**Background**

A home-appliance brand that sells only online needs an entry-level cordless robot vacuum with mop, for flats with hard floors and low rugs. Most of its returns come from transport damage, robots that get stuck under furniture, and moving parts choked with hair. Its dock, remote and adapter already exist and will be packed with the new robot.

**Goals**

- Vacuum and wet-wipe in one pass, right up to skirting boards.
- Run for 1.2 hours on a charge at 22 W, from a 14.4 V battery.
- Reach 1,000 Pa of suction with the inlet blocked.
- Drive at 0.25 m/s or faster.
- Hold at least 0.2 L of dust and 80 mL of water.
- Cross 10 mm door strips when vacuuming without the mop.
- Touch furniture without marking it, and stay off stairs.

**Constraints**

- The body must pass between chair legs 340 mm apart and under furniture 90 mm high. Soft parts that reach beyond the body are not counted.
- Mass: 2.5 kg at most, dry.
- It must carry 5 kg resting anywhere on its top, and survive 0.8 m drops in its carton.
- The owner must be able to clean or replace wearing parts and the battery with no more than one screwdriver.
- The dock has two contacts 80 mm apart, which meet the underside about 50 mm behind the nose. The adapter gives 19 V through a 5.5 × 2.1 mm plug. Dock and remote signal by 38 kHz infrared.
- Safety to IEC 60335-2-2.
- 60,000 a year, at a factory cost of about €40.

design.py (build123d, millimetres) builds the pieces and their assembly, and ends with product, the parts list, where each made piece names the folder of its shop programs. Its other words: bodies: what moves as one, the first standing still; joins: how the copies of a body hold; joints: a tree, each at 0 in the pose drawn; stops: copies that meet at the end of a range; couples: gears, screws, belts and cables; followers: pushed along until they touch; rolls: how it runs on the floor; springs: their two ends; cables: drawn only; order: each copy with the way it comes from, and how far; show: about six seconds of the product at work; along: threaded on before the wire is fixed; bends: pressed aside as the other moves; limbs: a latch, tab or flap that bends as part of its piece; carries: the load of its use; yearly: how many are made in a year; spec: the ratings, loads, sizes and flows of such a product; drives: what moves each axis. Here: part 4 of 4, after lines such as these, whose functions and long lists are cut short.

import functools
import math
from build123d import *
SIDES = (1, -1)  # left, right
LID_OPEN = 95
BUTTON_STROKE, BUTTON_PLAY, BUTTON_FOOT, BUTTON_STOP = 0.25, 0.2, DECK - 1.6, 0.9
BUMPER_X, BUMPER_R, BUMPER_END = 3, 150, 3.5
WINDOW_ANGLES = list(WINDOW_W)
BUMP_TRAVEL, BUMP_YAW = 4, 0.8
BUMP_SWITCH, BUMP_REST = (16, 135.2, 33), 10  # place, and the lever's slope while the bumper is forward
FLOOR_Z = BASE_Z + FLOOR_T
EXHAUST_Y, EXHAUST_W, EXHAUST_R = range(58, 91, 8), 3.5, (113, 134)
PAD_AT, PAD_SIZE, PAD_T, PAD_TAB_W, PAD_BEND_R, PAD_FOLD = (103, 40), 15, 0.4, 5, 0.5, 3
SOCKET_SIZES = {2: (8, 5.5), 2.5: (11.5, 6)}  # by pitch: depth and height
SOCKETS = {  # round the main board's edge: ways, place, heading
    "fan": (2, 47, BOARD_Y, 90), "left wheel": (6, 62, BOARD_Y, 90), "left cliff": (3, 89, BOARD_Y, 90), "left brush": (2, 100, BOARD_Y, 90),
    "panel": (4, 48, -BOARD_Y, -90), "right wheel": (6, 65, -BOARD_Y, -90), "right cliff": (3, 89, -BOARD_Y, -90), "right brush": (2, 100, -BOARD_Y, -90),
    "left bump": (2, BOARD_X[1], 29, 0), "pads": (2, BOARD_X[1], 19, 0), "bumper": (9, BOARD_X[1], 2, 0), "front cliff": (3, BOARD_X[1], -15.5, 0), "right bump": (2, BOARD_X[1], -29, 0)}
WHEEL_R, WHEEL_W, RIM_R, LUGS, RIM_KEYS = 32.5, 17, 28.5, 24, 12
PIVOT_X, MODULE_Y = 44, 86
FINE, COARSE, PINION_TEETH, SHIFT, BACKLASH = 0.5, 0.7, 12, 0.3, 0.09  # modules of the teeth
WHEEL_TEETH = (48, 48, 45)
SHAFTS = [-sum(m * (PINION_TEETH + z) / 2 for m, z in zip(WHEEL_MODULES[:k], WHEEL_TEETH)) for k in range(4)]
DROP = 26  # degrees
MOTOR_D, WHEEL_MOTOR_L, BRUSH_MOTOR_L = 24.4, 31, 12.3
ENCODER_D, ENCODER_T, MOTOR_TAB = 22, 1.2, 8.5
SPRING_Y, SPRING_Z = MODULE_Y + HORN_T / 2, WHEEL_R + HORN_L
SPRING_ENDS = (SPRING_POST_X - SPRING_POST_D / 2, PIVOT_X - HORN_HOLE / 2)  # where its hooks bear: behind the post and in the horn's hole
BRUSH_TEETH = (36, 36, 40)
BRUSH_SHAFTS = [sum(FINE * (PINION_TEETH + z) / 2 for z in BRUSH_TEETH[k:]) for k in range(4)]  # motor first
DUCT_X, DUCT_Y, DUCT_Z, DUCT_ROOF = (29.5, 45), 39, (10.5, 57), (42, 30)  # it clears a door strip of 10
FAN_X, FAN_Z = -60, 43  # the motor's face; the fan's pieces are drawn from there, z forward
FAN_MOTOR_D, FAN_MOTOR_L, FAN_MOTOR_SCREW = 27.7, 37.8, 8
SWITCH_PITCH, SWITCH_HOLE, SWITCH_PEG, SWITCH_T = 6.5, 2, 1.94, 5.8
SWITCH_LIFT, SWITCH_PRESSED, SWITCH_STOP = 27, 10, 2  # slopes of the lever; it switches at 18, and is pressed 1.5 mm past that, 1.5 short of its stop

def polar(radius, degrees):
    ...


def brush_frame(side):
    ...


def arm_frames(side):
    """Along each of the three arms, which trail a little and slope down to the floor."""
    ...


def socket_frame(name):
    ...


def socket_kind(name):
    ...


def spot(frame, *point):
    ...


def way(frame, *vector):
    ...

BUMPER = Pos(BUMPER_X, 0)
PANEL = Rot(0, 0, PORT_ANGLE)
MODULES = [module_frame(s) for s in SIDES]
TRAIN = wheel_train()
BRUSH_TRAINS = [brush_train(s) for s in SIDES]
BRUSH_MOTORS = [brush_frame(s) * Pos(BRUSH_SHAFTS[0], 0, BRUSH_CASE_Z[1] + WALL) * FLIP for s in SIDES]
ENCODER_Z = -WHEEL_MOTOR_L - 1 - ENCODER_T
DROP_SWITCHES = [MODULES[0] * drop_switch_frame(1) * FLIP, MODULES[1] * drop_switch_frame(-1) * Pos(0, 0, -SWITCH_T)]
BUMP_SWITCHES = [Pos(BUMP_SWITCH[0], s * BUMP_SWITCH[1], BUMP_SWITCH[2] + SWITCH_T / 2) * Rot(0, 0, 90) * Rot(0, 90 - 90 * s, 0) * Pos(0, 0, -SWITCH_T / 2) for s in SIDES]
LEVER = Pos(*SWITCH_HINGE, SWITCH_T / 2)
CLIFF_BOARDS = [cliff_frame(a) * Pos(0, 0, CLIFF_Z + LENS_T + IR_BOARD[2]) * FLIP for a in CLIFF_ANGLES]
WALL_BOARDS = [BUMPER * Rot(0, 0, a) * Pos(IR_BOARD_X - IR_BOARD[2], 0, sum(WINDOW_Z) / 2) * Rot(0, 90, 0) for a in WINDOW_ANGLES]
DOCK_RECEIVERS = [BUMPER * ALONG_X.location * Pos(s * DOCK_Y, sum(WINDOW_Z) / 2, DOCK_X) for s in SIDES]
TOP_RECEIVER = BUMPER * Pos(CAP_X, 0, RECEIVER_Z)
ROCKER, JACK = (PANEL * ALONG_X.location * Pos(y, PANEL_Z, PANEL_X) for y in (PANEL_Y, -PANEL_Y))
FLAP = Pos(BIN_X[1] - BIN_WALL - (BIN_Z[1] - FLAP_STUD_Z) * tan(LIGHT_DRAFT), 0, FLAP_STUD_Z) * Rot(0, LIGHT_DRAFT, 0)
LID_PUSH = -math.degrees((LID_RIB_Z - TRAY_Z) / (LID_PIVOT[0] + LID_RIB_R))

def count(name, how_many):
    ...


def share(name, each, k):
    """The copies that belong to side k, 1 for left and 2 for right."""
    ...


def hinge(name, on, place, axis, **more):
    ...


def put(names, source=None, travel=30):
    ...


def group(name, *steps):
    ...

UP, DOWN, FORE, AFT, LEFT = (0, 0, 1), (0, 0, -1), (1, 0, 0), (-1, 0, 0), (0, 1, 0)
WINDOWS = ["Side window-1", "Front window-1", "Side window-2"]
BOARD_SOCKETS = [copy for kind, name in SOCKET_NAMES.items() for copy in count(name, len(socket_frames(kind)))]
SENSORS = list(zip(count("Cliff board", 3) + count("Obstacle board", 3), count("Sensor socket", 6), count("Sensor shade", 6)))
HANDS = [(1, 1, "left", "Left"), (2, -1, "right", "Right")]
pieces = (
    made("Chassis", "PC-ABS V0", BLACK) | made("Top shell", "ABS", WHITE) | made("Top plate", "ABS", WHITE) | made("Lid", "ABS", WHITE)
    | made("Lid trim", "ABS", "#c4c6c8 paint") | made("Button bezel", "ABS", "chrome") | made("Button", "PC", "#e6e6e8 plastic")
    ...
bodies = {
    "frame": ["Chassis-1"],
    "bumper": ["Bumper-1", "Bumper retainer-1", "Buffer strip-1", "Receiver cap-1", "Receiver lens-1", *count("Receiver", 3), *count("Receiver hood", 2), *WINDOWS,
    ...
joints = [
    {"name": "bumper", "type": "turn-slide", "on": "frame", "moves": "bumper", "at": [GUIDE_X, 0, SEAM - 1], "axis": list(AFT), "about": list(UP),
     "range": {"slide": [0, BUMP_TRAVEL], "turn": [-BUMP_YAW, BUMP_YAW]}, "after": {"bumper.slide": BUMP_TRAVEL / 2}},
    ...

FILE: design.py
stops = [{"joint": "lid", "at": LID_OPEN, "between": ["Lid-1", "Lid trim-1"]}, {"joint": "lid", "at": LID_PUSH, "between": ["Lid-1", "Top shell-1"]},
         *[{"joint": "bumper.slide", "at": end, "between": ["Bumper retainer-1", "Chassis-1"]} for end in (0, BUMP_TRAVEL)]]
followers = [{"joint": "latch", "between": ["Latch plunger-1", "Latch strike-1"], "toward": 1}, {"joint": "start plunger", "between": ["Start plunger-1", "Button-1"], "toward": -1}]
drives = [{"joint": "fan", "by": ["Fan motor-1", "Fan motor shaft-1"], "rated": 0.005, "peak": 0.008, "speed": 105000, "brake": False}]
couples, springs, modules = [], [], []

joins = [
    ["Top plate-1", "Top shell-1", "glue"], ["Button bezel-1", "Top shell-1", "glue"],
    ["Lid trim-1", "Top shell-1", "glue"],  # solvent cement, since the open lid bears on it
    ["Latch case-1", "Top shell-1", "snap"], ["Latch strike-1", "Lid-1", "glue"], ["Buffer strip-1", "Bumper-1", "snap"],
    *[[w, "Bumper-1", "glue"] for w in WINDOWS], ["Receiver lens-1", "Bumper-1", "glue"], ["Receiver cap-1", "Receiver lens-1", "glue"], ["Receiver-1", "Receiver lens-1", "glue"],
    *[join for k in (1, 2) for join in ([f"Receiver hood-{k}", "Front window-1", "glue"], [f"Receiver-{k + 1}", f"Receiver hood-{k}", "glue"])],
    ["Caster stem-1", "Caster cup-1", "press"], ["Caster pin-1", "Caster cup-1", "press"],
    ["Inlet gasket-1", "Duct-1", "glue"], ["Outlet gasket-1", "Fan inlet-1", "glue"], ["Filter gasket-1", "Dust bin-1", "glue"],
    ["Bin cover-1", "Dust bin-1", "snap"], ["Check flap-1", "Dust bin-1", "snap"], ["Filter gauze-1", "Mesh filter-1", "weld"],
    *[[p, "Bin cover-1", "press"] for p in count("Handle pin", 2)],
    # caster stem, axles, fan shaft and the caster's and handle's pins are knurled where they are pressed in; the knurls are drawn smooth
    ["Impeller-1", "Fan motor shaft-1", "press"], ["Impeller shroud-1", "Impeller-1", "weld"], ["Motor ring-1", "Fan motor-1", "press"],
    *[[socket, "Main board-1", "solder"] for socket in [*BOARD_SOCKETS, "Blade header-1"]], *[[board, socket, "solder"] for board, socket, _ in SENSORS], *[[shade, board, "glue"] for board, _, shade in SENSORS],
    ["Start switch-1", "Main board-1", "solder"], ["Power switch-1", "Side panel-1", "snap"], *[[p, "Chassis-1", "stake"] for p in count("Charging pad", 2)],
    ["Tank top-1", "Tank base-1", "weld"], ["Tank plug-1", "Tank top-1", "press"],
    # the strips stick to the tank; the cloth's looped back only clings to their hooks and peels off for washing
    *[[strip, other, "glue"] for strip in count("Hook strip", 3) for other in ("Tank base-1", "Mop cloth-1")],
    *[[m, "Tank top-1", "glue"] for m in count("Tank magnet", 4)], *[[m, "Chassis-1", "glue"] for m in count("Chassis magnet", 4)]]

for k, s, hand, Hand in HANDS:
    def one(*names):
        return [f"{name}-{k}" for name in names]

    case, housing, hub = (f"{Hand} {name}-1" for name in ("gear case", "wheel housing", "brush hub"))
    arm, module, out, inward = f"{hand} arm", MODULES[k - 1], (0, s, 0), (0, -s, 0)
    pins, bushes, brush_pins, tufts = share("Gear pin", 2, k), share("Axle bush", 2, k), share("Brush pin", 2, k), share("Bristle tuft", 3, k)
    wheel_chain = [f"{hand} {name}" for name in ("rotor", "first gear", "second gear", "wheel")]
    wheel_gears = one("Wheel pinion", "First gear", "Second gear", "Axle gear")
    brush_chain = [f"{hand} {name}" for name in ("brush rotor", "upper gear", "lower gear", "brush")]
    brush_gears = one("Brush pinion", "Upper brush gear", "Lower brush gear", "Brush shaft")
    bodies[arm] = [case, *one("Gear cover", "Wheel motor", "Encoder board", "Drop switch", "Drop switch screw"), *pins, *bushes, *share("Case screw", 3, k), *share("Wheel motor screw", 2, k)]
    bodies |= {name: [gear] for name, gear in zip(wheel_chain + brush_chain, wheel_gears + brush_gears)}
    bodies[wheel_chain[0]] += one("Wheel motor shaft", "Encoder magnet")
    bodies[wheel_chain[3]] += one("Axle", "Wheel hub", "Tyre", "Wheel clip")
    bodies[brush_chain[0]] += one("Brush motor shaft")
    bodies[brush_chain[3]] += [hub, *tufts, *one("Brush screw")]
    bodies |= {f"{hand} bump lever": one("Bump lever"), f"{hand} drop lever": one("Drop lever")}

    joints += [
        hinge(arm, "frame", spot(module, 0, 0, 0), (0, -1, 0), range=[0, DROP], lifted=True, after={f"{hand} brush": 30 - 30 * s}),
        *[hinge(name, arm, spot(module, x, 0, 10), LEFT) for name, x in zip(wheel_chain, SHAFTS)],
        *[hinge(name, "frame", spot(brush_frame(s), x, 0, 30), UP) for name, x in zip(brush_chain, BRUSH_SHAFTS)],
        hinge(f"{hand} bump lever", "frame", spot(BUMP_SWITCHES[k - 1] * LEVER, 0, 0, 0), way(BUMP_SWITCHES[k - 1], 0, 0, -1), range=[BUMP_REST - SWITCH_LIFT, BUMP_REST - SWITCH_STOP]),
        hinge(f"{hand} drop lever", arm, spot(DROP_SWITCHES[k - 1] * LEVER, 0, 0, 0), way(DROP_SWITCHES[k - 1], 0, 0, -1), range=[0, SWITCH_LIFT - SWITCH_STOP])]
    stops += [{"joint": arm, "at": 0, "between": [case, housing]}, {"joint": arm, "at": DROP, "between": [case, "Chassis-1"]}]
    followers += [{"joint": f"{hand} bump lever", "between": [*one("Bump lever"), "Bumper retainer-1"], "toward": -1},
                  {"joint": f"{hand} drop lever", "between": [*one("Drop lever"), "Chassis-1"], "toward": -1}]
    for chain, gears, teeth in ((wheel_chain, wheel_gears, WHEEL_TEETH), (brush_chain, brush_gears, BRUSH_TEETH)):
        couples += [{"follows": chain[n], "drive": chain[n + 1], "ratio": -teeth[n] / PINION_TEETH, "between": gears[n:n + 2]} for n in (2, 1, 0)]
    drives += [{"joint": wheel_chain[3], "by": one("Wheel motor", "Wheel motor shaft"), "rated": 0.15, "peak": 0.5, "speed": 540, "brake": False},
               {"joint": brush_chain[3], "by": one("Brush motor", "Brush motor shaft"), "rated": 0.02, "peak": 0.08, "speed": 900, "brake": False}]
    springs += [{"copy": f"Suspension spring-{k}", "from": ["frame", [SPRING_ENDS[0], s * SPRING_Y, SPRING_Z]], "to": [arm, [SPRING_ENDS[1], s * SPRING_Y, SPRING_Z]]}]
    joins += [
        [bushes[0], case, "press"], [bushes[1], *one("Gear cover"), "press"],  # sold oversize and drawn at size, between a shoulder and the axle gear
        [*one("Wheel pinion", "Wheel motor shaft"), "press"], [*one("Encoder magnet", "Wheel motor shaft"), "press"], [*one("Encoder board", "Wheel motor"), "solder"],
        *[[pin, case, "press"] for pin in pins], *[[pin, *one("Brush case"), "press"] for pin in brush_pins], [*one("Axle gear", "Axle"), "press"], [*one("Tyre", "Wheel hub"), "snap"],
        [*one("Brush pinion", "Brush motor shaft"), "press"], *[[hub, t, "overmould"] for t in tufts]]
    modules += [
        group(f"{hand} wheel motor", put(one("Wheel motor", "Wheel motor shaft")), put(one("Encoder board"), inward), put(one("Encoder magnet"), inward)),
        group(f"{hand} axle", put(one("Axle gear")), put(one("Axle"), out, 40)),
        group(f"{hand} gear cover", put(one("Gear cover")), put(bushes[1], inward)),
        group(f"{hand} wheel", put(one("Wheel hub")), put(one("Tyre"), out)),
        group(f"{hand} wheel module", put(case), put([*pins, bushes[0]], out), put(f"@{hand} wheel motor", inward), put(share("Wheel motor screw", 2, k), out),
              *[put(gear, out) for gear in wheel_gears[:3]], put(f"@{hand} axle", out), put(f"@{hand} gear cover", out), put(share("Case screw", 3, k), out),
              put(f"@{hand} wheel", out), put(one("Wheel clip"), way(module * TRAIN[3], -1, 0, 0), 12), put(one("Drop switch", "Drop lever"), inward), put(one("Drop switch screw"), inward)),
        group(f"{hand} brush motor", put(one("Brush motor", "Brush motor shaft")), put(one("Brush cover"), DOWN), put(share("Brush motor screw", 2, k), DOWN), put(one("Brush pinion"), DOWN)),
        group(f"{hand} brush drive", put(one("Brush case")), put(brush_pins, UP), *[put(gear, UP) for gear in brush_gears[:0:-1]]),
        group(f"{hand} brush", put(hub), *[put(t, way(BRUSH_TRAINS[k - 1][3] * frame, *FORE)) for t, frame in zip(tufts, arm_frames(s))])]

order = [
    *modules,
    group("caster", put("Caster cup-1"), put("Caster stem-1", DOWN, 40), {"put": ["Caster ring-1"], "in_place": "opened"}, put("Caster roller-1", DOWN), put("Caster pin-1", LEFT, 40)),
    group("impeller", put("Impeller-1"), put("Impeller shroud-1", FORE)),
    group("fan", put(["Fan motor-1", "Fan motor shaft-1"]), put("Fan scroll-1", FORE), put(count("Fan motor screw", 2), FORE), put("@impeller", FORE), put("Fan inlet-1", FORE),
          put(count("Scroll screw", 4), AFT), put("Outlet gasket-1", FORE), put("Motor ring-1", AFT)),
    group("duct", put("Duct-1"), put("Inlet gasket-1", AFT)),
    group("panel", put("Side panel-1"), put("Charging jack-1", way(PANEL, *FORE)), put("Jack nut-1", way(PANEL, *AFT)), put(["Power switch-1", "Power rocker-1"], way(PANEL, *FORE))),
    group("board", put("Main board-1"), put(["Start switch-1", "Start plunger-1"], UP), put(BOARD_SOCKETS, UP), put("Blade header-1", DOWN)),
    *[group(board.lower(), put(board), put(socket, way(frame, *DOWN)), put(shade, way(frame, *UP))) for (board, socket, shade), frame in zip(SENSORS, CLIFF_BOARDS + WALL_BOARDS)],
    group("lid", put("Lid-1"), put("Latch strike-1", DOWN)),
    group("cap", put("Receiver lens-1"), put("Receiver cap-1", UP), put("Receiver-1", DOWN)),
    *[group(f"dock receiver-{k}", put(f"Receiver hood-{k}"), put(f"Receiver-{k + 1}", AFT)) for k in (1, 2)],
    group("mesh filter", put("Mesh filter-1"), put("Filter gauze-1", FORE)),
    group("bumper", put("Bumper-1"), {"put": ["Buffer strip-1"], "in_place": "wound"},
          *[put(names, way(Rot(0, 0, a), *AFT)) for k, a in enumerate(WINDOW_ANGLES, 1) for names in (WINDOWS[k - 1], f"@obstacle board-{k}", share("Obstacle screw", 2, k))],
          *[put(f"@dock receiver-{k}", AFT) for k in (1, 2)], put("@cap", UP)),
    group("bin cover", put("Bin cover-1"), put("Bin handle-1", UP), *[put(f"Handle pin-{k}", (0, s, 0)) for k, s, *_ in HANDS]),
    group("bin", put("Dust bin-1"), {"put": ["Check flap-1"], "path": [[-6, 0, 0], [0, 0, 50]]}, {"put": ["Filter gasket-1"], "path": [[4, 0, 0], [0, 0, 50]]},
          put("HEPA filter-1", UP, 50), put("@mesh filter", UP, 50), put("@bin cover", UP)),
    group("mop", put("Tank base-1"), put("Wick-1", UP), put("Tank top-1", UP), put([*count("Tank magnet", 4), "Tank plug-1"], UP), put(count("Hook strip", 3), DOWN), put("Mop cloth-1", DOWN)),
    put("Chassis-1"), put(count("Charging pad", 2), DOWN), put(count("Chassis magnet", 4), UP, 60),
    put(count("Cliff lens", 3), UP), *[put(f"@cliff board-{k}", UP) for k in (1, 2, 3)], put(count("Cliff screw", 6), UP),
    put("@caster", DOWN, 45),
    put("@duct", UP, 60), put("Scraper-1", DOWN), put("Scraper clamp-1", DOWN), put(count("Scraper screw", 5) + count("Duct screw", 2), DOWN),
    *[put(f"@{hand} wheel module", UP, 70) for _, _, hand, _ in HANDS], put(["Left wheel housing-1", "Right wheel housing-1"], UP, 50), put(count("Housing screw", 6), UP, 40),
    put(count("Suspension spring", 2), UP), put(count("Spring washer", 2), UP), put(count("Spring screw", 2), UP),
    *[put(f"@{hand} brush {unit}", UP, 50) for _, _, hand, _ in HANDS for unit in ("drive", "motor")], put(count("Brush case screw", 4), UP),
    put("@fan", UP, 60), put(count("Fan screw", 2), UP, 50), put("@panel", UP, 50), put("Panel screw-1", UP, 40),
    put("Bumper retainer-1", UP, 50), put(count("Guide washer", 2), UP, 40), put(count("Guide screw", 2), UP, 40),
    *[put([f"Bump switch-{k}", f"Bump lever-{k}"], UP) for k in (1, 2)], put(count("Bump switch screw", 2), UP), put("Leaf spring-1", UP), put(count("Leaf screw", 2), UP),
    put("@board", UP), put("Board cover-1", UP), put(count("Board screw", 4), UP),
    put("Top shell-1", UP, 60), put(count("Shell screw", 6), DOWN, 40), put(["Latch case-1", "Latch plunger-1"], UP), put("Button-1", UP), put("Button bezel-1", UP),
    put("@bin", UP, 60), put("@lid", UP), put("Lid trim-1", UP), put("Top plate-1", UP),
    put("@bumper", FORE, 160), put(count("Retainer screw", 6), DOWN),
    put("Battery-1", DOWN, 60), put("Battery door-1", DOWN), put(count("Door screw", 4), DOWN),
    *[put(f"@{hand} brush", DOWN) for _, _, hand, _ in HANDS], put(count("Brush screw", 2), DOWN), put("@mop", DOWN)]


def lead(d, colour, *points):
    """A cable through (x, y, z) points on the frame, or (body, x, y, z) points on another body."""
    places = [Vector(p[-3:]) for p in points]
    runs = [(b - a).normalized() for a, b in zip(places, places[1:])]
    ways = [(a + b).normalized() for a, b in zip(runs[:1] + runs, runs + runs[-1:])]
    return {"d": d, "finish": f"{colour} plastic", "through": [[p[0] if len(p) == 4 else "frame", [round(v, 2) for v in at], [round(v, 3) for v in to]] for p, at, to in zip(points, places, ways)]}


def plug(name, aside=0):
    """Where a cable leaves a plug on the main board, and a point straight ahead of it."""
    return [tuple(spot(socket_frame(name), x, aside, SOCKET_SIZES[socket_kind(name)[1]][1] / 2)) for x in (2, 5)]


def pair(d, socket, run, ends, aside=0):
    """A red and a black lead, side by side from a plug along a run; each has its own way to its terminal."""
    shift = Vector(way(socket_frame(socket), 0.5 * d, 0.55 * d, 0))
    return [lead(d, colour, *plug(socket, aside + s), *[tuple(Vector(p) + shift * s) for p in run], *end) for s, colour, end in zip(SIDES, ("red", "black"), ends)]


def on_bumper(radius, angle, z):
    return ("bumper", *spot(BUMPER, *polar(radius, angle), z))


def sensor_plug(frame, *body):
    return [(*body, *spot(frame, 0, 0, -z)) for z in (6.5, 4.3)]


def receiver_lead(frame, *run):
    """From the middle of the bumper to a receiver's legs."""
    return lead(1.4, "blue", *[("bumper", *p) for p in (LOOM_END, *run)], *[("bumper", *spot(frame, 0, 0, -z)) for z in (11.5, 9)])


def drop_lead(side, terminal, dz, colour):
    arm, switch, y = "left arm" if side > 0 else "right arm", DROP_SWITCHES[SIDES.index(side)], side * (MODULE_Y + ENCODER_Z + ENCODER_T / 2)
    return lead(0.9, colour, *[(arm, *spot(switch, terminal + dx, -v, SWITCH_T / 2)) for dx, v in ((0, 5), (-2, 7.5))], (22, side * 82, 42.5 + dz), (23, side * 78, 38 + dz),
                (23.5, side * 73, 38.5 + dz), (32, side * 65, 45 + dz), (arm, 36, side * 55, 46.5 + dz), (arm, 38.5 + dz, y, 41.8 + dz / 2))


# Rails. Pack: 14.4 V, 1.5 A running and 2.6 A with every drive at its limit, through the 5 A blades, the slow 2.5 A fuse F1, a 3 A plug and the power switch, which cuts every drive.
#   Charge: 19 V at jack or pads, through D1 or D2 to the step-down charger U9: 0.55 A, then 16.8 V +-1%. It runs on the adapter alone, trickles a flat pack awake,
#   and feeds the pack ahead of the power switch; U1 only pauses it, through Q4, while the pack is too hot or cold.
#   Logic: 5 V 0.05 A from U2, which the switched pack, the jack or the pads feed through D8, D9 or D10, so that U1 reads the thermistor in every charge.
#   Emitters: 5 V 0.12 A in pulses through Q6, so that daylight can be subtracted.
# Wheel motors, 0.25 A: bridges U3 and U4, which limit them to 0.64 A, or 0.5 N m at the wheel; two motor leads, and four cores for Hall switch and drop switch.
# Fan motor, throttled to 0.85 A while it cleans: bridge U5, which limits it to 1.3 A; two leads. Brush motors, 0.06 A: bridges U6 and U7, which limit each to 0.15 A, or 0.08 N m and 0.8 W; two leads each.
#   The comparator U8 tells U1 when fan or brush stands at its limit. None has a brake.
# Cliff and obstacle pairs: analogue inputs of U1, three cores each. Three receivers, bump and drop switches: digital inputs of U1.
# The start switch on the main board stops and starts the cleaning.
# Signal cores that run together are drawn as one cable
LOOM_END = (BUMPER_X + 129, -8, 53)  # where the bumper's loom parts for its sensors
cables = [
    *pair(1.5, "fan", [(42, 63, 65), (30, 69, 65), (5, 71.5, 65), (-20, 71.5, 65), (-54, 64, 65.5), (-85, 42, 60.5), (-106, 20, 54)],
          [[(-112, 6, FAN_Z + s * 7), (-108, 0, FAN_Z + s * MOTOR_TAB), (FAN_X - FAN_MOTOR_L - 5, 0, FAN_Z + s * MOTOR_TAB)] for s in SIDES]),
    *pair(1.5, "panel", [(41, -63, 65), (30, -66, 65), (-22, -68, 62), (-41, -82, 57), (-44, -100, 50)], [[tuple(spot(ROCKER, 0, y, -z)) for z in (21, 16.5)] for y in (5, 0)], -2),
    *pair(1.3, "panel", [(44, -66, 67), (30, -70, 66), (-22, -72, 58.5), (-45, -81, 52), (-52, -96, 47)], [[tuple(spot(JACK, 0, s * 2, -z)) for z in (19, 13)] for s in SIDES], 2),
    lead(1.2, "red", *plug("pads", 1), (123, 20, 59), (119, 20, 51), (104, 24, 40), (99, 34, 27), (PAD_AT[0] - 6, PAD_AT[1], FLOOR_Z + PAD_T)),
    lead(1.2, "black", *plug("pads", -1), (123, 16, 59), (118, 5, 53), (110, -18, 46), (101, -28, 33), (PAD_AT[0] - 6, -PAD_AT[1], FLOOR_Z + PAD_T)),
    lead(1.4, "white", *plug("front cliff"), (123, -15.5, 58), (125, -15, 49), (133, -10, 42), (134, -3, 40), *sensor_plug(CLIFF_BOARDS[1])),
    lead(2.4, "blue", *plug("bumper"), (126, -4, 66), (127.5, -14, 66.5), (128, -30, 66.5), (127, -44, 66), (120, -62, 65), (112, -76, 62), (112.5, -79, 54), (119, -70, 48.5),
         (128, -52, 48), (132, -36, 48.5), ("bumper", 133, -20, 50), ("bumper", *LOOM_END)),
    lead(1.4, "blue", ("bumper", *LOOM_END), ("bumper", 131.5, -3, 56.5), *sensor_plug(WALL_BOARDS[1], "bumper")),
    receiver_lead(TOP_RECEIVER, (131, -6, 59), (133, -2, 63.5)), receiver_lead(DOCK_RECEIVERS[0], (130, 4, 52), (127.5, 15, 55)), receiver_lead(DOCK_RECEIVERS[1], (128.5, -12, 54.5), (127, -18, 57.5))]
for k, s, hand, _ in HANDS:
    arm, x = f"{hand} arm", SOCKETS[f"{hand} wheel"][1]
    encoder_y = s * (MODULE_Y + ENCODER_Z + ENCODER_T / 2)
    cables += [
        *[lead(d, colour, *plug(f"{hand} wheel", -s * 3 * n), (x - 3 + 2.5 * n, s * 62, 62), (52 + 2.2 * n, s * 64, 57), (46 + 2 * n, s * 56, 53),
               (arm, PIVOT_X + 3 * n, encoder_y, 48), (arm, PIVOT_X + 3 * n, encoder_y, WHEEL_R + ENCODER_D / 2 - 0.4))
          for n, d, colour in ((1, 1.1, "red"), (0, 2, "grey"), (-1, 1.1, "black"))],
        drop_lead(s, 0, 0.6, "yellow"), drop_lead(s, -5.08, -0.6, "black"),
        *pair(1, f"{hand} brush", [(100, s * 62, 64.5)], [[tuple(spot(BRUSH_MOTORS[k - 1], n * MOTOR_TAB, 0, -BRUSH_MOTOR_L - z)) for z in (5, 2.5)] for n in SIDES]),
        lead(1.4, "white", *plug(f"{hand} cliff"), (87, s * 68, 63), (80, s * 86, 57), (70, s * 108, 50), (58, s * 119, 42), *sensor_plug(CLIFF_BOARDS[1 + s])),
        *pair(0.9, f"{hand} bump", [(x1, s * y1, z1) for x1, y1, z1 in ((123.5, 29, 60), (120.5, 30.5, 55), (116, 36, 53), (116.5, 48, 52), (119, 62, 50), (108, 79, 50), (86, 99, 50), (62, 116, 51), (42, 129, 50), (29, 133, 47))],
              [[(BUMP_SWITCH[0] + 7.5, s * y1, 40), (BUMP_SWITCH[0] + 5, s * y1, BUMP_SWITCH[2] + SWITCH_T / 2)] for y1 in (BUMP_SWITCH[1], BUMP_SWITCH[1] - 5.08)[::s]]),
        lead(1.4, "blue", *sensor_plug(WALL_BOARDS[1], "bumper")[::-1], *[on_bumper(r, s * a, z) for r, a, z in ((131.5, 2.5, 62), (134, 6, 66.5), (137, 12, 67), (140, 30, 62), (136, 44, 62), (131.5, 52, 62))], *sensor_plug(WALL_BOARDS[1 + s], "bumper"))]

product = {
    "name": "Robot vacuum with mop", "yearly": 60000, "pieces": pieces, "bodies": bodies, "joins": joins, "joints": joints, "stops": stops,
    "couples": couples, "followers": followers, "springs": springs, "drives": drives, "order": order,
    "bends": [["Leaf spring-1", "Bumper-1"]], "cables": cables,
    "carries": [{"on": ["Tank base-1"], "newtons": 1.7}, {"on": ["Dust bin-1"], "newtons": 1.5}],  # water and a wet cloth; dust
    "limbs": [{"name": "flap", "of": "Check flap-1", "box": [[-2, -30, -30], [0.5, 30, -4]], "at": spot(FLAP, -0.4, 0, -4), "axis": list(LEFT), "range": [0, 60]}],
    "rolls": {"along": list(FORE), "wheels": [["left wheel", "Tyre-1"], ["right wheel", "Tyre-2"], ["roller", "Caster roller-1"]]},
    "show": [
        {"move": {"button": BUTTON_STROKE}, "seconds": 0.2},
        {"move": {"button": 0, "roll": 400, "left brush": -1080, "right brush": 1080, "fan": 7200}, "seconds": 2.5, "steady": True},
        {"move": {"bumper.slide": BUMP_TRAVEL}, "seconds": 0.2},
        {"move": {"bumper.slide": 0, "roll": 250, "caster": 180, "left brush": -1440, "right brush": 1440, "fan": 10800}, "seconds": 1.1},
        {"move": {"lid": LID_OPEN}, "seconds": 0.9},
        {"move": {"handle": 90}, "seconds": 0.4},
        {"move": {"bin": 60}, "seconds": 0.9}],
    "spec": {"size": [300, 300, None], "grams": 2200, "volts": 14.4, "watts": 22, "run_hours": 1.2,
             "flows": [{"of": "air", "bar": 0.01, "in": [sum(DUCT_X) / 2, 0, DUCT_Z[0] + 2], "out": [-90, EXHAUST_Y[-1], 21], "open": {"flap": 60}, "bore": 1.5}]}}
